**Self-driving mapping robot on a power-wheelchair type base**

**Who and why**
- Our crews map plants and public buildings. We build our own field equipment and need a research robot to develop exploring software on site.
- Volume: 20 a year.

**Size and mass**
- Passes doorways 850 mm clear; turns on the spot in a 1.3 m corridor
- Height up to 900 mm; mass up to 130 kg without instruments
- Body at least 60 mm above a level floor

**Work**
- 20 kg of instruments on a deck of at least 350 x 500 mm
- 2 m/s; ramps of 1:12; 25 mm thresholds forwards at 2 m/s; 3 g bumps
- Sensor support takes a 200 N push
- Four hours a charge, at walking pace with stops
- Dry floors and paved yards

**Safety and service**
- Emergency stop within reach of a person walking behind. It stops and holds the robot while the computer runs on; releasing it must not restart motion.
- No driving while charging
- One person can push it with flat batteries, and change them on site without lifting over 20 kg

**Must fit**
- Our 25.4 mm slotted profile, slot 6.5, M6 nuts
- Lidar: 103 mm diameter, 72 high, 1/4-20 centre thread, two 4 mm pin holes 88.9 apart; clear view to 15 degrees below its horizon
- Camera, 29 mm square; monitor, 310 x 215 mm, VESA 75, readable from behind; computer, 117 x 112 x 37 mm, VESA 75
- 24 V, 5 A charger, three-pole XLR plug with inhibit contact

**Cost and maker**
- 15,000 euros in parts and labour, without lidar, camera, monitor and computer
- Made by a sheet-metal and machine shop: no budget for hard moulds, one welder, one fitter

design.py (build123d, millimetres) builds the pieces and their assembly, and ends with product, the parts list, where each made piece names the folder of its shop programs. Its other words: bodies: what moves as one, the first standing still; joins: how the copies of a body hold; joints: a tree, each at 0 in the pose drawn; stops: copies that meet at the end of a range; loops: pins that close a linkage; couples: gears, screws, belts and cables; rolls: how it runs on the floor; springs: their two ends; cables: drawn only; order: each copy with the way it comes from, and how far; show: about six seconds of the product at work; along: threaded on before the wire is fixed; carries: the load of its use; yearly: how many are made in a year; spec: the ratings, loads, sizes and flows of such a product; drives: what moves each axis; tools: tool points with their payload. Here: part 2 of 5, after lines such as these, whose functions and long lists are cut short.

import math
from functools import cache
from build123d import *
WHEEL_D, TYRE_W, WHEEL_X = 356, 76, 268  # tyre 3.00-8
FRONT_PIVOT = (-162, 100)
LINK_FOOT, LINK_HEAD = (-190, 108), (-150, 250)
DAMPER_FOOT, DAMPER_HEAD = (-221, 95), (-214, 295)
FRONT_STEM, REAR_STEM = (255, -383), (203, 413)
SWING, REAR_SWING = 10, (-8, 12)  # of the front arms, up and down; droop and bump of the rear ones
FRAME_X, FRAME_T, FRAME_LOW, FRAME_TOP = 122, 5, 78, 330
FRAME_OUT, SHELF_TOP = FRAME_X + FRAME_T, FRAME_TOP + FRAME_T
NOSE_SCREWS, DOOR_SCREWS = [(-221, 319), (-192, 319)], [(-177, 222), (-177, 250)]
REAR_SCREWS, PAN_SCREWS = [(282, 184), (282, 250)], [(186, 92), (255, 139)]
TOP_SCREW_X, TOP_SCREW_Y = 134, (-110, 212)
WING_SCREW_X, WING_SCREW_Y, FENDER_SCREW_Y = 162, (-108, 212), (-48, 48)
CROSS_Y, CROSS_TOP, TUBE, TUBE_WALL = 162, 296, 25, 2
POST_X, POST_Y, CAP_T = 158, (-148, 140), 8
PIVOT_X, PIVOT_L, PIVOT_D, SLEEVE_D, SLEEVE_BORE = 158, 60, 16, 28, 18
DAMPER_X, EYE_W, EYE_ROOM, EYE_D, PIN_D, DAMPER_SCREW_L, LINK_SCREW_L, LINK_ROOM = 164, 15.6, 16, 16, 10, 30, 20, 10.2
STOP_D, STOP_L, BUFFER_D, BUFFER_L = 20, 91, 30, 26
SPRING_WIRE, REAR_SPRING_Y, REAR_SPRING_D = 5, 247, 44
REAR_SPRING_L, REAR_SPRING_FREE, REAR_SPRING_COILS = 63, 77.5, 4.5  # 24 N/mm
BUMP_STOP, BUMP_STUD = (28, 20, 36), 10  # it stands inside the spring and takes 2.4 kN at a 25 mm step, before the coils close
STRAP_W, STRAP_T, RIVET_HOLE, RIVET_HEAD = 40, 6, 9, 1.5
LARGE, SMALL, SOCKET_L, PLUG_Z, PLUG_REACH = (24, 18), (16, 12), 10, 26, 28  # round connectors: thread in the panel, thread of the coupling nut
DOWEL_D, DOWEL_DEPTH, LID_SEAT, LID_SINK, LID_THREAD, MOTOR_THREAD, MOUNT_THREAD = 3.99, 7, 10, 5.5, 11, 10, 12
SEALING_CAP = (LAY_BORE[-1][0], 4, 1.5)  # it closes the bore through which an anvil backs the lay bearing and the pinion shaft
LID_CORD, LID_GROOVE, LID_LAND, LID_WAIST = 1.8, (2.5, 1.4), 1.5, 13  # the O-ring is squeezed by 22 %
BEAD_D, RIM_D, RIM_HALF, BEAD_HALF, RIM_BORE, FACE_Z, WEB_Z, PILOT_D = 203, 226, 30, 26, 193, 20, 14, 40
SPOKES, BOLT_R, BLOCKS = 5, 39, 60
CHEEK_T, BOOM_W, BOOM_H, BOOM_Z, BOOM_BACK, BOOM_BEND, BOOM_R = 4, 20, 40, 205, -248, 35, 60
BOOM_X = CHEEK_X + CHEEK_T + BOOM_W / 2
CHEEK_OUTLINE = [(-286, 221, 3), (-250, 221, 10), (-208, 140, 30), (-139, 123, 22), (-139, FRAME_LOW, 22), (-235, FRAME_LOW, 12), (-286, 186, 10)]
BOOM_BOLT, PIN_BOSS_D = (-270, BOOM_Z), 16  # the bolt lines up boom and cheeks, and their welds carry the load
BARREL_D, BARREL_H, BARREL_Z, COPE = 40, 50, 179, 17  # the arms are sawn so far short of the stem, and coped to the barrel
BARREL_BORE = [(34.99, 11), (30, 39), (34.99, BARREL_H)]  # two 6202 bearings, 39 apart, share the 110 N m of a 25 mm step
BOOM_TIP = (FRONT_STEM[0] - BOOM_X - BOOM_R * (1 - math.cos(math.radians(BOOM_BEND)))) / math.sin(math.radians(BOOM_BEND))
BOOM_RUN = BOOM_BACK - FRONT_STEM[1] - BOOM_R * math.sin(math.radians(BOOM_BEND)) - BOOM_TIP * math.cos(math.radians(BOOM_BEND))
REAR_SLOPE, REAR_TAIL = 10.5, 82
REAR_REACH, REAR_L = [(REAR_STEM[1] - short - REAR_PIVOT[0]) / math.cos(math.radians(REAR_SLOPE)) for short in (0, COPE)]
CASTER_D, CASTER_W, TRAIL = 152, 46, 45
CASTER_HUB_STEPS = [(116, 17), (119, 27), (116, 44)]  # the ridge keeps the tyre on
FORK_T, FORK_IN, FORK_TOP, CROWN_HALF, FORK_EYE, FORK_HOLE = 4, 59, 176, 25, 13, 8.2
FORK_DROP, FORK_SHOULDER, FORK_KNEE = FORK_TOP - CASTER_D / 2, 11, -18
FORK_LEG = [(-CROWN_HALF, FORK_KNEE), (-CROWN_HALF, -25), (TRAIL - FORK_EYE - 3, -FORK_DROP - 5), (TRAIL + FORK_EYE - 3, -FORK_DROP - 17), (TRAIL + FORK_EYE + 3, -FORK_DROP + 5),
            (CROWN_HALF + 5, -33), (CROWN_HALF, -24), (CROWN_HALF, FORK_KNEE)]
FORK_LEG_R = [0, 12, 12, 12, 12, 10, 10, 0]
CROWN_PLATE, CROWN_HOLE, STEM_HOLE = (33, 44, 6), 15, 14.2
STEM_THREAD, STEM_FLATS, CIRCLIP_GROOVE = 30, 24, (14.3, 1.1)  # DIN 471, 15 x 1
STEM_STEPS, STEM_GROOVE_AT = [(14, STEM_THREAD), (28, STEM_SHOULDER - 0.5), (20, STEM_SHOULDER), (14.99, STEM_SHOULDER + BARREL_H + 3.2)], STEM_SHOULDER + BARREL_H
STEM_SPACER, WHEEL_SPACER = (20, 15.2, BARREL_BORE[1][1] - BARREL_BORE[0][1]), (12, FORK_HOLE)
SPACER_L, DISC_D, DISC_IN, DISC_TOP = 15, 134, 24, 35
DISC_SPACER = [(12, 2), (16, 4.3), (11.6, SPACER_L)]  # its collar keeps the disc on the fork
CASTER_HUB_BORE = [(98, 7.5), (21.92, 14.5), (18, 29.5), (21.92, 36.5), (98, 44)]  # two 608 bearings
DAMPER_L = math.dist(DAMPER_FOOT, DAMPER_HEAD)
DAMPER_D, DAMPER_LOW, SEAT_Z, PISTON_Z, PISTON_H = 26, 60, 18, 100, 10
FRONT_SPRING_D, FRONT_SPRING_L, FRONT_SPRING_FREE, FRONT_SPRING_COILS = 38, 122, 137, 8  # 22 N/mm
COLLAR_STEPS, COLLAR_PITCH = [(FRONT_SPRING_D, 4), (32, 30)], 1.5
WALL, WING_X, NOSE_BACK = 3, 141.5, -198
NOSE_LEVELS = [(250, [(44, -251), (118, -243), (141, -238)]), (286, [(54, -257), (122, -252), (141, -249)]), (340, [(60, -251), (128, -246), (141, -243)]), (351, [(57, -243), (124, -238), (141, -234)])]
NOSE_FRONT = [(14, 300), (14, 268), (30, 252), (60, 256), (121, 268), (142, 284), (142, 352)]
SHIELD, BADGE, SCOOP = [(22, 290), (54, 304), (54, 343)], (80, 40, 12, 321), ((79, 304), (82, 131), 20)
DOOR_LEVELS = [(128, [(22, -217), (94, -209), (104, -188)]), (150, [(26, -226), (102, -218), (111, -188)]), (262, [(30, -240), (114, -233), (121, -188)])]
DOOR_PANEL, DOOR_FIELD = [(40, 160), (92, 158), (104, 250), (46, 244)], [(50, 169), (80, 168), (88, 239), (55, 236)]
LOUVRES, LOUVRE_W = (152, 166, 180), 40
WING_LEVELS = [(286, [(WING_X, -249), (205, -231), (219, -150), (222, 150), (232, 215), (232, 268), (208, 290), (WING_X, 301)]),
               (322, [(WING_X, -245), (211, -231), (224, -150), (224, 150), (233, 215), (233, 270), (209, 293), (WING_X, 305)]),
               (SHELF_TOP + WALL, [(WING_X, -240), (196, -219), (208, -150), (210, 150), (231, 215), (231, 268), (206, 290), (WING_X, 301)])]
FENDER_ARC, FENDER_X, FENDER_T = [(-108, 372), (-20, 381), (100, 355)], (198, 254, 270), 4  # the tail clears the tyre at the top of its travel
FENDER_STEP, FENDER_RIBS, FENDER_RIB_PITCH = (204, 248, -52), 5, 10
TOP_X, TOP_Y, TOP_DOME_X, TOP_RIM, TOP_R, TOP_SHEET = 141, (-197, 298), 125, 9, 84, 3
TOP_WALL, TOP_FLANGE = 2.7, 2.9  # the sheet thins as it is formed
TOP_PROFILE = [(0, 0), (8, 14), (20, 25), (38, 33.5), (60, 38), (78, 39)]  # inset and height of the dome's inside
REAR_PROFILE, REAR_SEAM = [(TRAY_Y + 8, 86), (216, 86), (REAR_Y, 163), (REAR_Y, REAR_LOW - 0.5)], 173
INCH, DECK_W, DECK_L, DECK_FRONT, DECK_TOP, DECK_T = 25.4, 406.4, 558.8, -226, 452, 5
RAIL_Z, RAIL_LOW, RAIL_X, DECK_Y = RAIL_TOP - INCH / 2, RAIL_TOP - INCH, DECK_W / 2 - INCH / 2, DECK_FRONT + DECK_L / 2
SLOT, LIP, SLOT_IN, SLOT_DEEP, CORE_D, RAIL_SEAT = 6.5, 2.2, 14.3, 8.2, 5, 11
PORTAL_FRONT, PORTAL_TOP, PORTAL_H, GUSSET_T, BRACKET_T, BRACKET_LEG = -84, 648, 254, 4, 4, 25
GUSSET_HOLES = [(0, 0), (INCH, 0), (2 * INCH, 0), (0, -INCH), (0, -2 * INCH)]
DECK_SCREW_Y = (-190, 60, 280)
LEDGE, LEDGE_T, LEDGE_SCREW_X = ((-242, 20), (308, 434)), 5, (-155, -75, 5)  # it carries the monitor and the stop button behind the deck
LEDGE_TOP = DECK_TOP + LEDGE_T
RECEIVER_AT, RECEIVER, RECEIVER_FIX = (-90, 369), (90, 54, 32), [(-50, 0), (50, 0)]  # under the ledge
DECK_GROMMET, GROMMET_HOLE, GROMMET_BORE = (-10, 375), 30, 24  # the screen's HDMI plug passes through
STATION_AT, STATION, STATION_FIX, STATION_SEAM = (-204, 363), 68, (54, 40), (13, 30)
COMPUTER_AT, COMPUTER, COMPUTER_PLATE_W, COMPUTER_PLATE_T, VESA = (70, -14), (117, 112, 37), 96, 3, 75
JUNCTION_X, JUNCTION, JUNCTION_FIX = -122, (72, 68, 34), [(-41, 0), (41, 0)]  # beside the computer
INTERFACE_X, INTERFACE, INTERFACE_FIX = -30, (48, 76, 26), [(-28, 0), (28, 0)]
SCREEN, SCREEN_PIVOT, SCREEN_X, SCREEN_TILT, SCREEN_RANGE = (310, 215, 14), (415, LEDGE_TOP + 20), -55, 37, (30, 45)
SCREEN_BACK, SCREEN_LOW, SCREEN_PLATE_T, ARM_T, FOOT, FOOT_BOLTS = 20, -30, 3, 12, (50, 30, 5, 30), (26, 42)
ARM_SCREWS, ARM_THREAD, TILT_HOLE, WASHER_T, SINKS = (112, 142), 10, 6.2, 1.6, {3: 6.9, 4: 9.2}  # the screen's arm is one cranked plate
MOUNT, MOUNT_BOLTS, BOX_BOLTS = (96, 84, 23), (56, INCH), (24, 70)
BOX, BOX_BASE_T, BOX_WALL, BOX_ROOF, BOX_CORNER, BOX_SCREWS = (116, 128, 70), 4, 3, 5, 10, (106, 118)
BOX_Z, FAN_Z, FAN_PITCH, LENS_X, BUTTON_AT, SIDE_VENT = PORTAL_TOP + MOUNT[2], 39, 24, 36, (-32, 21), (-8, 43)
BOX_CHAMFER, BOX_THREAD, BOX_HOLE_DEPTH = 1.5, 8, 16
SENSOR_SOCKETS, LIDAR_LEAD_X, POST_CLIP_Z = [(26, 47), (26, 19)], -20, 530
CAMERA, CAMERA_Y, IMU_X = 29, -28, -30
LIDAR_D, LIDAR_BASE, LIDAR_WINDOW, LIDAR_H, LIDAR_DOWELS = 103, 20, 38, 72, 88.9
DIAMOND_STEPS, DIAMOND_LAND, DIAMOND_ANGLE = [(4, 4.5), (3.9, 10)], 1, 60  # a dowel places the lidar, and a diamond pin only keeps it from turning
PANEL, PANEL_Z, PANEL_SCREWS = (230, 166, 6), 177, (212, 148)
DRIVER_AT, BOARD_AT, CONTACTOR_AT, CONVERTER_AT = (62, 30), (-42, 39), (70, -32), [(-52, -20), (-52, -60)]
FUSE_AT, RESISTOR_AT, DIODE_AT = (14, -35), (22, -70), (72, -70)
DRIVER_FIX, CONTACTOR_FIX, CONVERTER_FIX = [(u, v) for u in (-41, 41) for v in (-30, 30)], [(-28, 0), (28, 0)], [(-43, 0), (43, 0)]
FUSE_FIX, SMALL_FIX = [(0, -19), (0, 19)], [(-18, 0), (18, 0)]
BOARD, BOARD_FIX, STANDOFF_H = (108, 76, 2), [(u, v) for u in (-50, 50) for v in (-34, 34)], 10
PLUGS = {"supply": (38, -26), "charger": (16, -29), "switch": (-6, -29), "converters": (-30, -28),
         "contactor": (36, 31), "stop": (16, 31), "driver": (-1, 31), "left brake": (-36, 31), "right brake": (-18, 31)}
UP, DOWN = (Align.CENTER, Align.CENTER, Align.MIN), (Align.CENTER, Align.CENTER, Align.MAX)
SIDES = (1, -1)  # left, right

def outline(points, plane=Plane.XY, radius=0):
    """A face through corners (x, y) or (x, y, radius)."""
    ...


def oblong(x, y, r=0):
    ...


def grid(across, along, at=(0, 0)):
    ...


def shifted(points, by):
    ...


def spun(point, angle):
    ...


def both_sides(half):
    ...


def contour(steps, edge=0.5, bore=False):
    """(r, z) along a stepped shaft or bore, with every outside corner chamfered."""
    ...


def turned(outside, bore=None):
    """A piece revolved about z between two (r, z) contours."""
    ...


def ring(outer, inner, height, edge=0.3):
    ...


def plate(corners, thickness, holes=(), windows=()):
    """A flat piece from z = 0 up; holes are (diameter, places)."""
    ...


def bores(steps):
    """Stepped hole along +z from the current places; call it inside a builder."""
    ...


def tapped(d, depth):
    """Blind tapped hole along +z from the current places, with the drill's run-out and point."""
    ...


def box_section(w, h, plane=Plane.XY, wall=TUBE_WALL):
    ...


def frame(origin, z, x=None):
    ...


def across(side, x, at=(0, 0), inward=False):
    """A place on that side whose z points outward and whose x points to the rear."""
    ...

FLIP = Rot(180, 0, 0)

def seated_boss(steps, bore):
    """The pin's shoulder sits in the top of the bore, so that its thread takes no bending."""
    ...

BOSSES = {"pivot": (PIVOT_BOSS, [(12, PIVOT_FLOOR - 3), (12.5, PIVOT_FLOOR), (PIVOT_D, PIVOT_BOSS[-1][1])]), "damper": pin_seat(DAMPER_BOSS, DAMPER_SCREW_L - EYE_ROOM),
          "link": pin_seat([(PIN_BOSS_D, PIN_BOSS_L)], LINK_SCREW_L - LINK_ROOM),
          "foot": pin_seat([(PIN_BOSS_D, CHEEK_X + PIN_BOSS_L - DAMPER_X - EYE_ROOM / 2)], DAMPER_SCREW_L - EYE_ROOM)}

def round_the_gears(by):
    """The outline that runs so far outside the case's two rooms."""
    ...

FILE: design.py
def make_arm_cheek():
    return plate(CHEEK_OUTLINE, CHEEK_T, [(SLEEVE_D + 0.2, [FRONT_PIVOT]), (PIN_BOSS_D + 0.2, [LINK_FOOT, DAMPER_FOOT]), (9, [BOOM_BOLT])])


def make_link_boss():
    return seated_boss(*BOSSES["link"])


def make_foot_boss():
    return seated_boss(*BOSSES["foot"])


BOOM_STEM = (FRONT_STEM[0] - BOOM_X, FRONT_STEM[1] - BOOM_BACK)


def make_boom():
    """It starts along -y and bends toward +x."""
    with BuildPart() as boom:
        with BuildLine() as path:
            Line((0, 0), (0, -BOOM_RUN))
            CenterArc((BOOM_R, -BOOM_RUN), BOOM_R, 180, BOOM_BEND)
            Line(*shifted([spun((-BOOM_R, 0), BOOM_BEND), spun((-BOOM_R, COPE - BOOM_TIP), BOOM_BEND)], (BOOM_R, -BOOM_RUN)))
        sweep(box_section(BOOM_W, BOOM_H, Plane.XZ), path.wire())
        with Locations(frame((0, BOOM_BOLT[0] - BOOM_BACK, 0), (1, 0, 0))):
            Cylinder(4.5, BOOM_W + 2, mode=Mode.SUBTRACT)
        with Locations(BOOM_STEM):
            Hole(BARREL_D / 2)
    return boom.part


def make_rear_arm():
    """It runs along y from its pivot; the far end is cut upright and coped to the barrel."""
    with BuildPart() as arm:
        extrude(box_section(BOOM_W, BOOM_H, Plane.XZ.offset(REAR_TAIL)), -REAR_TAIL - REAR_L - 20)
        split(bisect_by=Plane((0, REAR_L, 0), z_dir=(0, *spun((1, 0), REAR_SLOPE))), keep=Keep.BOTTOM)
        Cylinder(SLEEVE_D / 2 + 0.1, BOOM_W, rotation=(0, 90, 0), mode=Mode.SUBTRACT)
        with Locations((0, REAR_REACH)):
            Cylinder(BARREL_D / 2, 2 * BOOM_H, rotation=(REAR_SLOPE, 0, 0), mode=Mode.SUBTRACT)
    return arm.part


def make_barrel():
    return turned(contour([(BARREL_D, BARREL_H)]), contour(BARREL_BORE, 0.5, True))


def fork_leg():
    return [(*p, r) for p, r in zip(FORK_LEG, FORK_LEG_R)]


def make_fork():
    """The crown's top lies on z = 0; the legs sweep toward +y."""
    t, half, mitre = FORK_T, FORK_IN / 2, FORK_T * math.tan(math.pi / 8)
    outside = [(half + t, FORK_KNEE), (half + t, mitre - t - FORK_SHOULDER, 2 * t), (half - FORK_SHOULDER + mitre, 0, 2 * t)]
    inside = [(half, FORK_KNEE), (half, -t - FORK_SHOULDER, t), (half - FORK_SHOULDER, -t, t)]
    with BuildPart() as fork:
        extrude(outline(both_sides(outside) + both_sides(inside)[::-1], Plane.XZ), CROWN_HALF, both=True)
        for x in (half, -half - t):
            extrude(outline(fork_leg(), Plane.YZ.offset(x)), t)
        with Locations(FLIP):
            bores([(STEM_HOLE, t)])
        with Locations(*[frame((side * half, TRAIL, -FORK_DROP), (side, 0, 0)) for side in SIDES]):
            bores([(FORK_HOLE, t)])
    return fork.part


def make_crown_plate():
    w, length, t = CROWN_PLATE
    return plate(oblong((-w / 2, w / 2), (-length / 2, length / 2), 2), t, [(CROWN_HOLE, [(0, 0)])])


def make_caster_stem():
    """Its flange is drawn down on the fork's crown, and both bearings sit on its ground journal."""
    with BuildPart() as stem:
        add(turned(contour(STEM_STEPS)))
        with Locations((0, 0, STEM_GROOVE_AT)):
            add(ring(STEM_STEPS[2][0], *CIRCLIP_GROOVE, 0), mode=Mode.SUBTRACT)
        with GridLocations(STEM_FLATS + 4, 0, 2, 1):  # spanner flats
            with Locations((0, 0, STEM_THREAD)):
                Box(4, STEM_STEPS[1][0], BARREL_Z - FORK_TOP, align=UP, mode=Mode.SUBTRACT)
    return stem.part


def make_stem_spacer():
    return ring(*STEM_SPACER)


def make_wheel_spacer():
    return ring(*WHEEL_SPACER, SPACER_L)


def make_disc_spacer():
    return turned(contour(DISC_SPACER, 0.3), contour([(WHEEL_SPACER[1], SPACER_L)], 0.3, True))


def make_caster_hub():
    return turned(contour(CASTER_HUB_STEPS), contour(CASTER_HUB_BORE, 0.5, True))


@cache
def make_caster_disc_left():
    """A dome about z, drawn from the wheel's middle, with a recess that lies round the fork's leg."""
    r = DISC_D / 2
    recess = [(*p, radius and radius + 0.4) for p, radius in zip(shifted(inset(FORK_LEG, -0.4), (-TRAIL, FORK_DROP)), FORK_LEG_R)]
    with BuildPart() as disc:
        with BuildSketch(Plane.XZ):
            with BuildLine():
                Polyline((r, DISC_IN + 1.5), (r, DISC_IN), (r - 8, DISC_IN), (r - 14, DISC_IN + 2.5), (12, DISC_IN + 2.5), (12, 19), (6, 19), (6, DISC_TOP))
                Spline((6, DISC_TOP), (0.6 * r, DISC_TOP - 2), (0.88 * r, DISC_TOP - 5.5), (r, DISC_IN + 1.5))
            make_face()
        revolve(axis=Axis.Z)
        extrude(outline(recess, Plane.XY.offset(FORK_IN / 2)), 10, mode=Mode.SUBTRACT)
    return disc.part


def make_caster_disc_right():
    with BuildPart() as disc:
        mirror(make_caster_disc_left(), Plane.XZ)
    return disc.part


def make_spring_collar():
    return turned(contour(COLLAR_STEPS, 1), [(DAMPER_D / 2, 0), (DAMPER_D / 2, COLLAR_STEPS[-1][1])])


def make_front_spring():
    return ring(FRONT_SPRING_D, FRONT_SPRING_D - 2 * SPRING_WIRE, FRONT_SPRING_L, 0)


def make_rear_spring():
    return ring(REAR_SPRING_D, REAR_SPRING_D - 2 * SPRING_WIRE, REAR_SPRING_L, 0)


# ---------------------------------------------------------------- covers

def inset(points, by):
    """The corners of a counter-clockwise outline, moved inward."""
    moved = []
    for k, p in enumerate(points):
        a, b = [Vector(u[1] - v[1], v[0] - u[0]).normalized() for u, v in ((points[k - 1], p), (p, points[(k + 1) % len(points)]))]
        step = (a + b) * (by / (1 + a.dot(b)))
        moved.append((p[0] + step.X, p[1] + step.Y))
    return moved


def skin(levels, radius, wall=0, low=0, high=0):
    """A creased body lofted through plan outlines; with a wall, the room inside it."""
    (z0, _), (z1, _) = levels[0], levels[-1]
    sections = []
    for z, points in levels:
        corners = [(*q, max(radius - wall, 1) if len(p) < 3 else 0) for p, q in zip(points, inset(points, wall))]
        sections.append(outline(corners, Plane.XY.offset(z + low * (z == z0) - high * (z == z1))).outer_wire())
    return Solid.make_loft(sections, ruled=True)


def front_levels(levels, back):
    """Whole plans from their halves, closed at y = back."""
    return [(z, [(-half[-1][0], back, 0), *[(-x, y) for x, y in reversed(half)], *half, (half[-1][0], back, 0)]) for z, half in levels]


def scoop(side, grow=0):
    (tip_x, tip_z), (inner, outer), deep = SCOOP
    top = NOSE_LEVELS[-1][0] + 1
    cuts = [(tip_z - 2 * grow, [(tip_x - 1 - grow, -262), (tip_x + 1 + grow, -262), (tip_x + 1 + grow, -254 + grow), (tip_x - 1 - grow, -254 + grow)]),
            (top, [(inner - grow, -262), (outer + grow, -262), (outer + grow, -244 + grow), (inner - grow, -246 + deep + grow)])]
    return Solid.make_loft([outline([(side * x, y) for x, y in corners], Plane.XY.offset(z)).outer_wire() for z, corners in cuts], ruled=True)


def make_nose():
    with BuildPart() as room:
        add(skin(front_levels(NOSE_LEVELS, NOSE_BACK + 20), 8, WALL, -1, WALL))
        for side in SIDES:
            add(scoop(side, WALL), mode=Mode.SUBTRACT)
        extrude(outline([(-58, 286), (58, 286), (58, 352), (-58, 352)], Plane.XZ.offset(240)), 30, mode=Mode.SUBTRACT)
    with BuildPart() as nose:
        add(skin(front_levels(NOSE_LEVELS, NOSE_BACK), 8))
        extrude(outline(both_sides([(0, 286), *NOSE_FRONT[1:]])[1:], Plane.XZ.offset(150)), 150, mode=Mode.INTERSECT)
        add(room.part, mode=Mode.SUBTRACT)
        for side in SIDES:
            add(scoop(side), mode=Mode.SUBTRACT)
            with Locations((side * (FRAME_X - 0.2), -229.5 - 2, SHELF_TOP + 0.5)):  # the frame and the screws pass here
                Box(30, 60, 100, align=(Align.MIN if side > 0 else Align.MAX, Align.MIN, Align.MAX), mode=Mode.SUBTRACT)
        face = Plane((0, -252.5, 290), (1, 0, 0), (0, -1, 0.11))
        extrude(outline(shifted(both_sides(SHIELD), (0, -290)), face, 5), 10, mode=Mode.SUBTRACT)
        width, height, corner, z = BADGE
        extrude(outline(oblong((-width / 2, width / 2), (z - 290 - height / 2, z - 290 + height / 2), corner), face), -2.5, mode=Mode.SUBTRACT)
        with Locations((0, -240, 250)):  # notch for the centre bar
            Box(TUBE + 3, 60, 45, align=UP, mode=Mode.SUBTRACT)
        for side in SIDES:
            extrude(outline([(-228, 312), (-185, 312), (-185, 329), (NOSE_BACK, 329), (NOSE_BACK, 349), (-228, 349)], Plane.YZ.offset(side * (FRAME_X - 6.2))), 6, both=True)
        with Locations(*[across(side, FRAME_X - 0.2, at, inward=True) for side in SIDES for at in NOSE_SCREWS]):
            bores([(5, 9)])
    return nose.part


def make_front_cover():
    back = DOOR_LEVELS[0][1][-1][1] + 4
    with BuildPart() as door:
        add(skin(front_levels(DOOR_LEVELS, back), 5))
        sunk = skin(front_levels(DOOR_LEVELS, back + 20), 5, 2)
        for side in SIDES:
            panel = Solid.extrude(outline([(side * x, z) for x, z in DOOR_PANEL], Plane.XZ.offset(200), 4), (0, -60, 0))
            add(panel - sunk, mode=Mode.SUBTRACT)
        proud = skin(front_levels(DOOR_LEVELS, back + 20), 5, 0.6)
        for side in SIDES:
            add(Solid.extrude(outline([(side * x, z) for x, z in DOOR_FIELD], Plane.XZ.offset(200), 3), (0, -60, 0)) & proud)
        (low, [(_, low_y), *_]), (high, [(_, high_y), *_]) = DOOR_LEVELS[1:]
        for z in LOUVRES:
            y = low_y + (high_y - low_y) * (z - low) / (high - low)
            extrude(outline([(y + 2, z), (y - 5, z), (y - 5, z + 2), (y + 1, z + 11)], Plane.YZ), LOUVRE_W / 2, both=True)
        add(skin(front_levels(DOOR_LEVELS, back + 20), 5, 4.5, WALL, -1), mode=Mode.SUBTRACT)
        with Locations((0, -235, 232)):  # notch for the centre bar
            Box(TUBE + 3, 30, 40, align=UP, mode=Mode.SUBTRACT)
        for side in SIDES:
            extrude(outline(oblong((-192, -170), (213, 259), 3), Plane.YZ.offset(side * (FRAME_X - 6.2))), 6, both=True)
        with Locations(*[across(side, FRAME_X - 0.2, at, inward=True) for side in SIDES for at in DOOR_SCREWS]):
            bores([(5, 9)])
    return door.part


@cache
def wing_shell():
    levels = [(z, [(*half[0], 0), *half[1:-1], (*half[-1], 0)]) for z, half in WING_LEVELS]
    open_side = [(z, [(100, a[1] + (100 - a[0]) * (b[1] - a[1]) / (b[0] - a[0]), 0), *half[1:-1], (100, d[1] + (100 - d[0]) * (c[1] - d[1]) / (c[0] - d[0]), 0)])
                 for z, half in WING_LEVELS for a, b, c, d in [(*half[:2], *half[-2:])]]
    with BuildPart() as wing:
        add(skin(levels, 8))
        add(skin(open_side, 8, WALL + 0.3, -1, WALL), mode=Mode.SUBTRACT)
        with Locations(*[(WING_X, y, SHELF_TOP) for y in POST_Y]):  # the deck posts pass here
            Box(2 * (POST_X + TUBE / 2 + 4 - WING_X), TUBE + 8, 20, mode=Mode.SUBTRACT)
        with Locations(*[(WING_SCREW_X, y, SHELF_TOP - 1) for y in WING_SCREW_Y + FENDER_SCREW_Y]):
            bores([(5.5, 10)])
    return wing.part


def wing(keep, side):
    with BuildPart() as piece:
        split(wing_shell(), Plane.XZ.offset(0.25 if keep == Keep.TOP else -0.25), keep)
        if side < 0:
            mirror(about=Plane.YZ, mode=Mode.REPLACE)
    return piece.part


def make_front_wing_left():
    return wing(Keep.TOP, 1)


def make_front_wing_right():
    return wing(Keep.TOP, -1)


def make_rear_wing_left():
    return wing(Keep.BOTTOM, 1)


def make_rear_wing_right():
    return wing(Keep.BOTTOM, -1)


def fender_band(x, drop, thickness):
    with BuildSketch(Plane.YZ.offset(x)) as band:
        with BuildLine():
            top = ThreePointArc(*shifted(FENDER_ARC, (0, -drop)))
            low = ThreePointArc(*shifted(FENDER_ARC, (0, -drop - thickness)))
            Line(top @ 0, low @ 0)
            Line(top @ 1, low @ 1)
        make_face()
    return band.sketch


@cache
def make_fender_left():
    inner, crease, outer = FENDER_X
    foot = SHELF_TOP + WALL
    with BuildPart() as fender:
        loft([fender_band(inner, 0, FENDER_T), fender_band(crease, 0, FENDER_T), fender_band(outer, 5, FENDER_T + 2)], ruled=True)
        extrude(outline([(-108, 371), (-108, 360), (-98, 360), (-92, 374)], Plane.YZ.offset(inner)), crease + 8 - inner)  # front lip
        start, end, reach = FENDER_STEP
        add(Solid.extrude(split(fender_band(start, -2.5, 4), Plane.XZ.offset(-reach), mode=Mode.PRIVATE).face(), (end - start, 0, 0)))
        with Locations(((start + end) / 2, FENDER_ARC[0][0], 365.5)):
            with GridLocations(FENDER_RIB_PITCH, 0, FENDER_RIBS, 1):
                Box(4, 3, 8)
        extrude(outline([(-70, foot), (70, foot), (70, 363), (20, 375), (-30, 379), (-70, 376)], Plane.YZ.offset(inner)), FENDER_T)
        extrude(outline(oblong((WING_SCREW_X - 10, inner + 1), (-60, 60)), Plane.XY.offset(foot)), WALL)
        with Locations(*[(WING_SCREW_X, y, foot) for y in FENDER_SCREW_Y]):
            bores([(5.5, WALL)])
    return fender.part


def make_fender_right():
    with BuildPart() as fender:
        mirror(make_fender_left(), Plane.YZ)
    return fender.part


def top_dome(wall):
    """The formed dome from z = 0, grown by wall."""
    sections = []
    for k, (step, z) in enumerate(TOP_PROFILE):
        (a, b), (c, d) = TOP_PROFILE[max(k - 1, 0)], TOP_PROFILE[min(k + 1, len(TOP_PROFILE) - 1)]
        slope = math.atan2(d - b, c - a) if k < len(TOP_PROFILE) - 1 else 0
        step, z = step - wall * math.sin(slope), z + wall * math.cos(slope)
        x = TOP_DOME_X - step
        sections.append(outline(oblong((-x, x), (TOP_Y[0] + TOP_RIM + step, TOP_Y[1] - TOP_RIM - step), TOP_R - step), Plane.XY.offset(z)).outer_wire())
    return Solid.make_loft(sections)


TOP_HOLES = [(side * TOP_SCREW_X, y) for side in SIDES for y in TOP_SCREW_Y]


def make_top_cover():
    with BuildPart() as cover:
        extrude(outline(oblong((-TOP_X, TOP_X), TOP_Y)), TOP_FLANGE)
        add(top_dome(TOP_WALL))
        add(top_dome(0), mode=Mode.SUBTRACT)
        with Locations(*TOP_HOLES):
            bores([(6, TOP_FLANGE)])
    return cover.part


def rear_shell(seam, keep):
    """The tail above or below its seam, drawn in (y, z) about the robot's middle plane."""
    half, (a, b, c, d) = FRAME_X - 0.2, REAR_PROFILE
    band = lambda t: [a, (*b, 20), (*c, 20), d, (d[0] - t, d[1]), (c[0] - t, c[1] + 0.41 * t, max(20 - t, 2)), (b[0] - 0.41 * t, b[1] + t, max(20 - t, 2)), (a[0], a[1] + t)]
    with BuildPart() as cover:
        extrude(outline(band(WALL)), half, both=True)
        for side in SIDES:
            extrude(outline(band(19), Plane.XY.offset(side * (half - 6))), 6, both=True)
        with Locations((a[0], a[1] + WALL)):  # room for the nuts of the electronics plate
            Box(8, 20, 2 * FRAME_X, align=(Align.MIN, Align.MIN, Align.CENTER), mode=Mode.SUBTRACT)
        with Locations(*[frame((*at, side * half), (0, 0, -side)) for side in SIDES for at in REAR_SCREWS + PAN_SCREWS]):
            bores([(5, 9)])
        with BuildSketch(Plane((d[0], 0, 0), (0, 0, 1), (-1, 0, 0))):
            with Locations((0, 220)):  # vents
                with GridLocations(70, 10, 3, 8):
                    SlotOverall(56, 4)
        extrude(amount=WALL, mode=Mode.SUBTRACT)
        split(bisect_by=Plane((0, seam, 0), z_dir=(0, 1, 0)), keep=keep)
    return cover.part


def make_rear_cover():
    return rear_shell(REAR_SEAM + 0.25, Keep.TOP)


def make_rear_pan():
    return rear_shell(REAR_SEAM - 0.25, Keep.BOTTOM)


# ---------------------------------------------------------------- deck, portal, screen and sensor box

def profile_corners(cells):
    """Outline of the slotted profile, one or two inches long in x."""
    h, mouth, wide = INCH / 2, SLOT / 2, SLOT_IN / 2
    floor = wide - (SLOT_DEEP - 3.5)
    slot = [(h, -mouth), (h - LIP, -mouth), (h - LIP, -wide), (h - 3.5, -wide), (h - SLOT_DEEP, -floor)]
    slot += [(x, -y) for x, y in reversed(slot)]
    corner, reach = [(h, h - 1), (h - 1, h)], (cells - 1) * h
    points = []
    for angle, centres in ((0, [reach]), (90, sorted({reach, -reach}, reverse=True)), (180, [-reach]), (270, sorted({reach, -reach}))):
        for x in centres:
            points += shifted([spun(p, angle) for p in slot], (x, 0))
        points += shifted([spun(p, angle) for p in corner], (centres[-1], 0))
    return points


WIDE_VOID = [(3.2, -10.2), (3.2, -7.6), (8, -2.8), (8, 2.8), (3.2, 7.6), (3.2, 10.2), (-3.2, 10.2), (-3.2, 7.6), (-8, 2.8), (-8, -2.8), (-3.2, -7.6), (-3.2, -10.2)]
RAIL_HOLE, END_TAP = 6.4, 20


def rail(length, cells=1, holes=(), taps=False):
    """A length of profile along z, centred; holes cross it along x, with seats for the screws' heads on its core."""
    with BuildPart() as bar:
        with BuildSketch():
            add(outline(profile_corners(cells)))
            with GridLocations(INCH, 0, cells, 1):
                Circle(CORE_D / 2, mode=Mode.SUBTRACT)
            if cells > 1:
                add(outline(WIDE_VOID), mode=Mode.SUBTRACT)
        extrude(amount=length / 2, both=True)
        for z in holes:
            with Locations(frame((INCH / 2, 0, z), (-1, 0, 0))):
                bores([(RAIL_SEAT, SLOT_DEEP), (RAIL_HOLE, INCH)])
        if taps:
            with Locations(Pos(0, 0, -length / 2), Pos(0, 0, length / 2) * FLIP):
                bores([(6, END_TAP)])
    return bar.part


RAILS = {"end": (DECK_W, 1, (-RAIL_X, RAIL_X), False), "side": (DECK_L - 2 * INCH, 1, tuple(y - DECK_Y for y in POST_Y), True), "inner": (DECK_W - 2 * INCH, 1, (-POST_X, POST_X), True),
         "tie": (DECK_W, 1, (), True), "post": (PORTAL_H, 2, (), False), "crossbar": (DECK_W, 2, (), False)}


def make_end_rail():
    return rail(*RAILS["end"])


def make_side_rail():
    return rail(*RAILS["side"])


def make_inner_rail():
    return rail(*RAILS["inner"])


def make_tie_rail():
    return rail(*RAILS["tie"])


def make_portal_post():
    return rail(*RAILS["post"])


def make_crossbar():
    return rail(*RAILS["crossbar"])


def make_gusset():
    h, far = INCH / 2, 2.5 * INCH
    return plate([(-h, h, 2), (-h, -far, 2), (h, -far, 2), (far, -h, 2), (far, h, 2)], GUSSET_T, [(6.6, GUSSET_HOLES)])


def angle_section(w, h, t):
    return outline([(0, 0), (w, 0), (w, t), (t, t), (t, h), (0, h)])


BRACKET_ROWS, BRACKET_SLOT = {"bracket": (-INCH / 2, INCH / 2), "cleat": (0,)}, (14, 7)
BRACKET_SLOTS = [Plane((INCH / 2, 0, z), (1, 0, 0), (0, 1, 0)) * SlotOverall(*BRACKET_SLOT).face() for z in BRACKET_ROWS["bracket"]]


def drilled_angle(rows):
    with BuildPart() as bracket:
        extrude(angle_section(BRACKET_LEG, BRACKET_LEG, BRACKET_T), len(rows) * INCH / 2, both=True)
        for z in rows:
            with Locations(frame((INCH / 2, 0, z), (0, 1, 0)), frame((0, INCH / 2, z), (1, 0, 0))):
                bores([(6.6, BRACKET_T)])
    return bracket.part


def make_portal_bracket():
    """The leg on the post is slotted."""
    with BuildPart() as bracket:
        add(drilled_angle(BRACKET_ROWS["bracket"]))
        extrude(BRACKET_SLOTS, BRACKET_T, mode=Mode.SUBTRACT)
    return bracket.part


def make_portal_cleat():
    return drilled_angle(BRACKET_ROWS["cleat"])  # behind the post

FOOT_X = SCREEN_X - ARM_T / 2 - WASHER_T - FOOT[2]
DECK_SCREWS = [(side * RAIL_X, y) for side in SIDES for y in DECK_SCREW_Y]
FOOT_SCREWS = [(FOOT_X + x, SCREEN_PIVOT[0]) for x in FOOT_BOLTS]
LEDGE_SCREWS = [(x, DECK_FRONT + DECK_L - INCH / 2) for x in LEDGE_SCREW_X]
POST_SCREWS = [(side * POST_X, y) for side in SIDES for y in POST_Y]


def make_deck_plate():
    return plate(oblong((-DECK_W / 2, DECK_W / 2), (DECK_FRONT, DECK_FRONT + DECK_L), 2), DECK_T,
                 [(7, DECK_SCREWS + LEDGE_SCREWS), (13, POST_SCREWS)])


def make_rear_ledge():
    """It lies on the deck's rear edge; the screen's foot and the radio receiver are screwed into it."""
    return plate(oblong(*LEDGE, 8), LEDGE_T,
                 [(6.6, LEDGE_SCREWS), (6, FOOT_SCREWS), (4.5, grid(*STATION_FIX, STATION_AT)), (12, [STATION_AT]), (GROMMET_HOLE, [DECK_GROMMET]), (4, shifted(RECEIVER_FIX, RECEIVER_AT))])


COMPUTER_PLATE_SCREWS = grid(2 * RAIL_X, 60)
COMPUTER_PLATE_TAPS = shifted(JUNCTION_FIX, (JUNCTION_X, 0)) + shifted(INTERFACE_FIX, (INTERFACE_X, 0))


def make_computer_plate():
    return plate(oblong((-DECK_W / 2, DECK_W / 2), (-COMPUTER_PLATE_W / 2, COMPUTER_PLATE_W / 2), 4), COMPUTER_PLATE_T,
                 [(6.6, COMPUTER_PLATE_SCREWS), (4.5, grid(VESA, VESA, (COMPUTER_AT[0], 0))), (3, COMPUTER_PLATE_TAPS)])


FOOT_EYE = SCREEN_PIVOT[1] - LEDGE_TOP


def make_screen_foot():
    w, h, t, length = FOOT
    with BuildPart() as foot:
        extrude(angle_section(w, h, t), length / 2, both=True)
        with Locations(*[frame((x, 0, 0), (0, 1, 0)) for x in FOOT_BOLTS]):
            bores([(6.6, t)])
        with Locations(frame((0, FOOT_EYE, 0), (1, 0, 0))):
            bores([(TILT_HOLE, t)])
    return foot.part


def make_screen_arm():
    """Drawn about its pivot: x toward the screen, y up along it. Its two heels meet the foot at the ends of the tilt."""
    heel = lambda way, turn: spun((14 * way, -(FOOT_EYE - FOOT[2] - 14 * math.sin(math.radians(turn))) / math.cos(math.radians(turn))), -SCREEN_TILT)
    pad = SCREEN_BACK - SCREEN_PLATE_T
    with BuildPart() as arm:
        add(plate([heel(-1, SCREEN_RANGE[1] - SCREEN_TILT), heel(1, SCREEN_TILT - SCREEN_RANGE[0]), (14, -2, 10), (7, 22, 20), (5, 92, 10), (pad, 102, 2), (pad, 152, 2), (-6, 152, 8), (-17, 104, 14), (-9, 84, 20), (-11, 22, 30), (-18, 6, 6)],
                  ARM_T, [(TILT_HOLE, [(0, 0)])]))
        with Locations(*[frame((pad, y, ARM_T / 2), (-1, 0, 0)) for y in ARM_SCREWS]):
            tapped(4, ARM_THREAD)
    return arm.part


SCREEN_MID = SCREEN_LOW + SCREEN[1] / 2
ARM_SINKS = [(SCREEN_X, y) for y in ARM_SCREWS]


def make_screen_plate():
    with BuildPart() as sheet:
        add(plate([(-48, SCREEN_MID - 48, 8), (48, SCREEN_MID - 48, 8), (48, SCREEN_MID + 48, 8), (-30, 154, 10), (SCREEN_X - 11, 154, 6), (SCREEN_X - 11, 96, 10), (-48, 80, 10)], SCREEN_PLATE_T,
                  [(4.5, grid(VESA, VESA, (0, SCREEN_MID))), (44, [(0, SCREEN_MID)])]))  # VESA 75
        with Locations(*[Pos(*p) * FLIP for p in ARM_SINKS]):
            CounterSinkHole(2.25, SINKS[4] / 2, counter_sink_angle=90)
    return sheet.part


MOUNT_SEAT, MOUNT_SINK, MOUNT_PLAN = 4, 12, oblong((-MOUNT[0] / 2, MOUNT[0] / 2), (-MOUNT[1] / 2, MOUNT[1] / 2), 4)


def make_sensor_mount():
    h = MOUNT[2]
    with BuildPart() as mount:
        extrude(outline(MOUNT_PLAN), h)
        with Locations(*[Pos(*p, h) * FLIP for p in grid(*MOUNT_BOLTS)]):
            bores([(MOUNT_SINK, h - MOUNT_SEAT), (6.6, h)])
        with Locations(*[Pos(*p, h) * FLIP for p in grid(*BOX_BOLTS)]):
            tapped(4, BOX_THREAD)
    return mount.part


CAMERA_SCREWS, IMU_SCREWS = [(LENS_X, CAMERA_Y - 9), (LENS_X, CAMERA_Y + 9)], [(IMU_X, -24), (IMU_X, 24)]
CAMERA_FIX, CAMERA_BLOCK, CAMERA_BLOCK_H = shifted(CAMERA_SCREWS, (-LENS_X, -CAMERA_Y)), 28, FAN_Z - CAMERA / 2 - BOX_BASE_T


def box_plan(wall=0):
    return oblong((wall - BOX[0] / 2, BOX[0] / 2 - wall), (wall - BOX[1] / 2, BOX[1] / 2 - wall), 4)


def box_room():
    x, y, c = BOX[0] / 2 - BOX_WALL, BOX[1] / 2 - BOX_WALL, BOX_CORNER - BOX_WALL
    return [(x - c - 6, -y, 8.5), (x, c + 6 - y, 8.5), (x, y - c - 6, 8.5), (x - c - 6, y, 8.5), (c + 6 - x, y, 8.5), (-x, y - c - 6, 8.5), (-x, c + 6 - y, 8.5), (c + 6 - x, -y, 8.5)]


def make_sensor_base():
    with BuildPart() as base:
        add(plate(box_plan(), BOX_BASE_T, [(3.4, grid(*BOX_SCREWS)), (4.5, grid(*BOX_BOLTS)), (3, IMU_SCREWS)]))
        with Locations(*[Pos(*p) * FLIP for p in CAMERA_SCREWS]):
            CounterSinkHole(1.7, SINKS[3] / 2, counter_sink_angle=90)
    return base.part


BOX_FRONT_HOLES = [(26, (0, FAN_Z)), (27, (LENS_X, FAN_Z)), (12.2, BUTTON_AT), *[(3.4, p) for p in grid(FAN_PITCH, FAN_PITCH, (0, FAN_Z))]]
BOX_BACK_HOLES = [*[(SMALL[0] + 0.3, at) for at in SENSOR_SOCKETS], *[(5, (x, 38)) for x in (-32, -24, -16, -8, 0)]]  # sockets and air outlet


def make_sensor_box():
    w, d, h = BOX
    with BuildPart() as box:
        extrude(outline(box_plan(), Plane.XY.offset(BOX_BASE_T)), h - BOX_BASE_T)
        chamfer(box.edges().group_by(Axis.Z)[-1], BOX_CHAMFER)
        extrude(outline(box_room()), h - BOX_ROOF, mode=Mode.SUBTRACT)
        with Locations(*[(*p, BOX_BASE_T) for p in grid(*BOX_SCREWS)]):
            tapped(3, BOX_THREAD)
        with Locations((0, 0, h - BOX_ROOF)):  # the lidar's 1/4-20 screw, its dowel and its diamond pin
            bores([(6.6, BOX_ROOF)])
            with GridLocations(LIDAR_DOWELS, 0, 2, 1):
                bores([(DOWEL_D, BOX_ROOF)])
        for way, holes in ((1, BOX_FRONT_HOLES), (-1, BOX_BACK_HOLES)):
            for size, (x, z) in holes:
                with Locations(frame((x, -way * d / 2, z), (0, way, 0))):
                    bores([(size, BOX_HOLE_DEPTH)])
        with Locations(frame((-w / 2, *SIDE_VENT), (1, 0, 0))):  # vent
            bores([(3, BOX_WALL)])
    return box.part


def make_camera_block():
    return plate(oblong(*2 * [(-CAMERA_BLOCK / 2, CAMERA_BLOCK / 2)]), CAMERA_BLOCK_H, [(3.4, CAMERA_FIX)])


GUARD_D, GUARD_T = 41, 1.5


def make_fan_guard():
    with BuildPart() as guard:
        with BuildSketch():
            Circle(GUARD_D / 2)
            with GridLocations(FAN_PITCH, FAN_PITCH, 2, 2):
                Circle(1.7, mode=Mode.SUBTRACT)
            for r in (6.5, 11):
                for k in range(4):
                    SlotArc(Edge.make_circle(r, start_angle=90 * k - 45 + 150 / r, end_angle=90 * k + 45 - 150 / r), 3, mode=Mode.SUBTRACT)
        extrude(amount=GUARD_T)
    return guard.part


PANEL_TAPS = [p for at, fix in [(DRIVER_AT, DRIVER_FIX), (CONTACTOR_AT, CONTACTOR_FIX), (FUSE_AT, FUSE_FIX), (RESISTOR_AT, SMALL_FIX), (DIODE_AT, SMALL_FIX), *[(at, CONVERTER_FIX) for at in CONVERTER_AT]]
              for p in shifted(fix, at)]


def make_electronics_plate():
    w, h, t = PANEL
    return plate(oblong((-w / 2, w / 2), (-h / 2, h / 2), 6), t, [(6, grid(*PANEL_SCREWS)), (4, PANEL_TAPS), (3, shifted(BOARD_FIX, BOARD_AT))])


def make_power_board():
    w, h, t = BOARD
    return plate(oblong((-w / 2, w / 2), (-h / 2, h / 2)), t, [(3.2, BOARD_FIX), (3, shifted([(-6.2, -3.2), (6.2, -3.2)], PLUGS["supply"]))])  # the supply's header has two pegs


# ---------------------------------------------------------------- bought parts

def hexagon(across_flats, z=0):
    return outline([spun((across_flats / math.sqrt(3), 0), 60 * k) for k in range(6)], Plane.XY.offset(z))


@cache
def make_screw(standard, d, length):
    """ISO 4762 cap, ISO 7380 button or ISO 10642 countersunk screw; the shank points to -z."""
    shank = [(0.4 * d, -length), (d / 2, 0.1 * d - length)]
    if standard == "ISO4762":
        r, top, key = {3: 2.75, 4: 3.5, 5: 4.25, 6: 5, 6.35: 4.75}[d], d, {3: 2.5, 4: 3, 5: 4, 6: 5, 6.35: 4.76}[d]
        head = [(d / 2, 0), (r, 0), (r, 0.9 * d), (r - 0.1 * d, d)]
    elif standard == "ISO7380":
        r, top, key = {3: 2.85, 4: 3.8, 5: 4.75, 6: 5.25, 8: 7}[d], 0.55 * d, {3: 2, 4: 2.5, 5: 3, 6: 4, 8: 5}[d]
        head = [(d / 2, 0), (r, 0), (r, 0.15 * top), (0.78 * r, 0.72 * top, 0.4 * d), (0.62 * key, top)]
    else:
        r, top, key = 1.12 * d, 0, {3: 2, 4: 2.5}[d]
        head = [(d / 2, d / 2 - r), (r, 0)]
    with BuildPart() as screw:
        add(turned(shank + head))
        extrude(hexagon(key, top), -0.4 * d, mode=Mode.SUBTRACT)
    return screw.part


@cache
def make_locknut(d):
    flats, body, top = {5: (8, 4.7, 6.2), 6: (10, 5.2, 7), 8: (13, 6.8, 9.2), 12: (18, 10.8, 14.4), 14: (21, 12.8, 17)}[d]
    with BuildPart() as nut:
        extrude(hexagon(flats), top)
        add(turned([(flats / 2, 0), (0.58 * flats, 0.06 * flats), (0.58 * flats, body - 0.06 * flats), (0.47 * flats, body), (0.4 * flats, top)], [(d / 2, 0), (d / 2, top)]), mode=Mode.INTERSECT)
    return nut.part


SHOULDER = {10: (8, 13, 2.8, 16, 7, 5)}  # ISO 7379: thread, its length, neck, head, head height, key


@cache
def make_shoulder_screw(d, length):
    thread, reach, neck, head, high, key = SHOULDER[d]
    with BuildPart() as screw:
        add(turned([(0.42 * thread, -reach), (thread / 2, 1 - reach), (thread / 2, -neck), (0.4 * thread, -neck), (0.4 * thread, 0), (d / 2 - 0.3, 0), (d / 2 - 0.01, 0.3), (d / 2 - 0.01, length),
                    (head / 2, length), (head / 2, length + high - 0.8), (head / 2 - 0.8, length + high)]))
        extrude(hexagon(key, length + high), -0.6 * high, mode=Mode.SUBTRACT)
    return screw.part


BEARINGS = {"608": (8, 12.5, 22, 7), "6001": (12, 17.1, 28, 8), "6002": (15, 20.4, 32, 9), "6202": (15, 21.4, 35, 11), "6004": (20, 27, 42, 12)}


@cache
def make_inner_ring(size):
    bore, shoulder, _, width = BEARINGS[size]
    return ring(shoulder, bore, width)


@cache
def make_outer_ring(size):
    _, shoulder, outer, width = BEARINGS[size]
    land = outer / 2 - (outer - shoulder) / 6
    return turned(contour([(outer, width)], 0.3), [(land, 0), (land, 0.3), (shoulder / 2 + 0.05, 0.3), (shoulder / 2 + 0.05, width - 0.3), (land, width - 0.3), (land, width)])


def make_lid_seal():
    """Drawn unsqueezed, as it lies in the lid's groove."""
    path = Pos(0, 0, LID_CORD / 2 - LID_GROOVE[1]) * round_the_gears(LID_LAND + LID_GROOVE[0] / 2).wire()
    with BuildPart() as seal:
        with BuildSketch(Plane(path @ 0, z_dir=path % 0)):
            Circle(LID_CORD / 2)
        sweep(path=path)
    return seal.part


def make_cap_seal():
    """Drawn unsqueezed."""
    with BuildPart() as seal:
        Torus((25 + LID_CORD) / 2, LID_CORD / 2)
    return seal.part


def make_breather():
    with BuildPart() as breather:
        extrude(hexagon(12), 5)
        add(turned([(3.4, -7), (4, -6.4), (4, 5), (5.5, 5), (5.5, 11, 1.5), (2, 11.5)]))
        with Locations((0, 0, -7)):
            bores([(3, 14)])
    return breather.part


def make_shaft_seal(shaft, outer):
    r, edge = shaft / 2, outer / 2
    return turned([(edge - 0.5, 0), (edge, 0.7), (edge, 6.3), (edge - 0.5, 7)], [(r + 1.5, 0), (r + 1.4, 2), (r, 5), (r + 1.6, 6.6), (r + 2.3, 6.2), (r + 2.2, 2), (edge - 1.8, 2), (edge - 1.8, 7)])


def make_sealing_cap():
    """Its closed face lies on z = 0."""
    d, width, wall = SEALING_CAP
    return turned(contour([(d, width)]), [(0, 0), (0, wall), (d / 2 - wall, wall), (d / 2 - wall, width)])


def make_diamond_pin():
    """Four flats leave two lands of its head, on y."""
    (shank, low), (head, high) = DIAMOND_STEPS
    slope = math.tan(math.radians(DIAMOND_ANGLE / 2))
    tip = (math.sqrt(head ** 2 - DIAMOND_LAND ** 2) + DIAMOND_LAND / slope) / 2
    with BuildPart() as pin:
        add(turned(contour(DIAMOND_STEPS, 0.4)))
        with BuildSketch(Plane.XY.offset(low)):
            Circle(shank)
            add(outline([(0, -tip), (tip * slope, 0), (0, tip), (-tip * slope, 0)]), mode=Mode.SUBTRACT)
        extrude(amount=high - low, mode=Mode.SUBTRACT)
    return pin.part


def make_flanged_bush(bore, length, flange):
    """The flange's underside lies on z = 0."""
    return turned([(bore / 2 + 0.7, 1 - length), (bore / 2 + 1, 1.8 - length), (bore / 2 + 1, 0), (flange / 2, 0), (flange / 2, 1)], [(bore / 2 + 0.03, 1 - length), (bore / 2 + 0.03, 1)])


def make_key(key):
    with BuildPart() as piece:
        with BuildSketch():
            SlotOverall(key[1], key[0])
        extrude(amount=key[0])
    return piece.part


def make_grommet(hole, bore, panel):
    r = hole / 2
    return turned([(r - 0.3, -panel - 2), (r + 0.7, -panel), (r, -panel), (r, 0), (r + 2.5, 0), (r + 1.5, 2)], [(bore / 2, -panel - 2), (bore / 2, 2)])


def make_rivet_nut():
    """Drawn before its neck is folded."""
    return turned([(4.1, -14), (4.5, -13.6), (4.5, 0), (6.5, 0), (6.5, RIVET_HEAD)], [(3, -14), (3, -7.5), (3.6, -7.5), (3.6, RIVET_HEAD)])


@cache
def make_slot_nut(d=6):
    """It bears on z = 0; the slot runs along x, and a sprung ball on the slot's floor keeps the nut where it is put."""
    with BuildPart() as nut:
        extrude(outline(both_sides([(5.5, 0), (5.5, -2), (3, -5)]), Plane.YZ.offset(-6)), 17, dir=(1, 0, 0))
        Hole(d / 2)
        with Locations((7.5, 0, LIP - SLOT_DEEP + 1.47)):
            Sphere(1.5)
    return nut.part


def make_end_cap(cells):
    with BuildPart() as cap:
        extrude(outline(oblong((-cells * INCH / 2, cells * INCH / 2), (-INCH / 2, INCH / 2), 2)), 2)
        with GridLocations(INCH, 0, cells, 1):
            Cylinder(CORE_D / 2 + 0.04, 7, align=DOWN)
    return cap.part


def make_stop_buffer():
    return turned(contour([(BUFFER_D, BUFFER_L)], 1.5), [(0.97 * STOP_D / 2, 0), (0.97 * STOP_D / 2, BUFFER_L - 3), (0, BUFFER_L - 3), (0, BUFFER_L)])


def make_bump_stop():
    """It hangs from z = 0 by its stud."""
    root, tip, length = BUMP_STOP
    return turned([(tip / 2, -length), (root / 2, -2), (root / 2, 0), (3, 0), (3, BUMP_STUD - 0.6), (2.4, BUMP_STUD)])


def make_barrel_cap():
    """Drawn before the barrel stretches it."""
    r = BARREL_D / 2
    return turned([(r + 1, -3), (r + 1, 3.5, 2), (12, 5)], [(0.975 * r, -3), (0.975 * r, 0), (r - 2, 0), (r - 2, 2.5), (10, 3.6), (0, 3.6), (0, 5)])


EXTERNAL_CIRCLIP_T = 1  # ring thickness
EXTERNAL_CIRCLIP_LUG = 3.6  # height of the lugs, across the ring
EXTERNAL_CIRCLIP_B = 2.2  # ring's width opposite the gap
EXTERNAL_CIRCLIP_HOLE = 1.7  # plier holes
EXTERNAL_CIRCLIP_WIDE = 3.4  # width of a lug, along the ring
EXTERNAL_CIRCLIP_GROOVE = 14.3  # groove diameter
EXTERNAL_CIRCLIP_GAP = 3.3  # gap between the lugs, fitted


def make_external_circlip_ring():
    inner = EXTERNAL_CIRCLIP_GROOVE / 2  # it sits on the groove's floor
    across = EXTERNAL_CIRCLIP_GAP / 2 + EXTERNAL_CIRCLIP_WIDE / 2  # from the middle to a plier hole
    with BuildPart() as ring:
        with BuildSketch() as flat:
            with Locations((0, 0.2 * EXTERNAL_CIRCLIP_B)):
                Circle(inner + 0.8 * EXTERNAL_CIRCLIP_B)  # off centre: the ring thins towards its lugs
            with Locations((-across, -0.6 * inner), (across, -0.6 * inner)):
                Rectangle(EXTERNAL_CIRCLIP_WIDE, inner + EXTERNAL_CIRCLIP_LUG, align=(Align.CENTER, Align.MAX))
            Circle(inner + EXTERNAL_CIRCLIP_LUG, mode=Mode.INTERSECT)
            Circle(inner, mode=Mode.SUBTRACT)
            Rectangle(EXTERNAL_CIRCLIP_GAP, inner + 2 * EXTERNAL_CIRCLIP_LUG, align=(Align.CENTER, Align.MAX), mode=Mode.SUBTRACT)
            fillet(flat.vertices(), 0.15 * EXTERNAL_CIRCLIP_B)
            down = math.sqrt((inner + EXTERNAL_CIRCLIP_LUG - EXTERNAL_CIRCLIP_HOLE) ** 2 - across**2)
            with Locations((-across, -down), (across, -down)):
                Circle(EXTERNAL_CIRCLIP_HOLE / 2, mode=Mode.SUBTRACT)  # for the pliers
        extrude(amount=EXTERNAL_CIRCLIP_T)
    return ring.part


def make_arm_plug():
    w, h = BOOM_W - 2 * TUBE_WALL + 0.08, BOOM_H - 2 * TUBE_WALL + 0.08
    with BuildPart() as plug:
        extrude(outline(oblong((-BOOM_W / 2, BOOM_W / 2), (-BOOM_H / 2, BOOM_H / 2), 1.5 * TUBE_WALL)), 3)
        with BuildSketch():
            RectangleRounded(w, h, 2)
            RectangleRounded(w - 3, h - 3, 0.5, mode=Mode.SUBTRACT)
        extrude(amount=-10)
    return plug.part


def make_drive_tyre():
    """Foam-filled 3.00-8 with four rows of blocks, drawn before the rims squeeze its beads."""
    r, w, bead = WHEEL_D / 2, TYRE_W / 2, BEAD_D / 2
    half = [(0.99 * bead, BEAD_HALF + 1.5), (RIM_D / 2 + 0.5, BEAD_HALF + 1.5), (RIM_D / 2 + 2, RIM_HALF + 2, 2), (140, w + 1, 50), (r - 9, w - 3.5, 10), (r - 2.5, 20), (r - 1.6, 16.5), (r - 6, 16), (r - 6, 14), (r - 1.3, 13.5), (r, 1.2), (r - 4.5, 0.9)]
    with BuildPart() as tyre:
        revolve(outline([*half, *[(p[0], -p[1], *p[2:]) for p in reversed(half)]], Plane.XZ), Axis.Z)
        with Locations((0, 0, w - 3.5), (0, 0, 3.5 - w)):  # ribs on the side walls
            Torus(124, 1.2)
        with Locations((0, 0, w - 1.6), (0, 0, 1.6 - w)):
            Torus(155, 1)
        grooves = []
        for way in (1, -1):
            shoulder = Solid.extrude(outline([(r + 2, way * 15), (r - 5.5, way * 15), (r - 8, way * 29), (r - 19, way * 34.5), (r - 19, way * 42), (r + 2, way * 42)], Plane.XZ.offset(-2.5)), (0, -5, 0))
            middle = Solid.extrude(outline([(-1.6, 0), (1.6, 0), (5.6, way * 8), (2.6, way * 14.5), (-0.6, way * 14.5), (2.4, way * 8)], Plane.YZ.offset(r - 4)), (8, 0, 0))
            grooves += [cut.rotate(Axis.Z, 360 * (k + offset + way / 4) / BLOCKS) for k in range(BLOCKS) for cut, offset in ((shoulder, 0), (middle, 0.5))]
        add(grooves, mode=Mode.SUBTRACT)
    return tyre.part


def make_caster_tyre():
    """Drawn unstretched: its bore is 3 % under the hub."""
    r, w = CASTER_D / 2, CASTER_W / 2
    (hub, low), (ridge, high), _ = CASTER_HUB_STEPS
    half = [(0.97 * ridge / 2, (high - low) / 2), (0.97 * hub / 2, (high - low) / 2), (0.97 * hub / 2, w), (r - 7, w, 5), (r - 2.6, 14.5), (r - 4.4, 13.8), (r - 4.2, 12.6), (r - 1.7, 12), (r - 0.2, 5.2), (r - 2.2, 4.7), (r - 2.2, 3.5), (r, 3)]
    with BuildPart() as tyre:
        revolve(outline([*half, *[(p[0], -p[1], *p[2:]) for p in reversed(half)]], Plane.XZ), Axis.Z)
    return tyre.part


def damper_length(turn):
    arm = spun((DAMPER_FOOT[0] - FRONT_PIVOT[0], DAMPER_FOOT[1] - FRONT_PIVOT[1]), turn)
    return math.dist((FRONT_PIVOT[0] + arm[0], FRONT_PIVOT[1] + arm[1]), DAMPER_HEAD)


DROOP, BUMP = damper_length(SWING) - DAMPER_L, DAMPER_L - damper_length(-SWING)


def damper_eye(z):
    with Locations(frame((0, 0, z), (1, 0, 0))):
        Cylinder(EYE_D / 2, EYE_W)
        Cylinder(PIN_D / 2 + 0.03, EYE_W, mode=Mode.SUBTRACT)


def make_damper_body():
    """Drawn from the lower eye; the piston meets the bore's ends at the ends of the arm's swing."""
    low, high, r = PISTON_Z - DROOP, PISTON_Z + PISTON_H + BUMP, DAMPER_D / 2
    with BuildPart() as body:
        add(turned([(r - 1, DAMPER_LOW), (r, DAMPER_LOW + 1), (r, DAMPER_L - 20), (6, DAMPER_L - 12), (6, DAMPER_L - 5.2)], [(4.03, DAMPER_LOW), (4.03, low), (10.03, low), (10.03, high), (0, high), (0, DAMPER_L - 5.2)]))
        damper_eye(DAMPER_L)
    return body.part


def make_damper_rod():
    with BuildPart() as rod:
        add(turned([(6, 5.2), (6, 10), (FRONT_SPRING_D / 2 - 1, SEAT_Z - 4), (FRONT_SPRING_D / 2, SEAT_Z - 3), (FRONT_SPRING_D / 2, SEAT_Z), (13.5, SEAT_Z), (13.5, SEAT_Z + 4), (4, SEAT_Z + 5), (4, PISTON_Z), (10, PISTON_Z), (10, PISTON_Z + PISTON_H)]))
        damper_eye(0)
    return rod.part
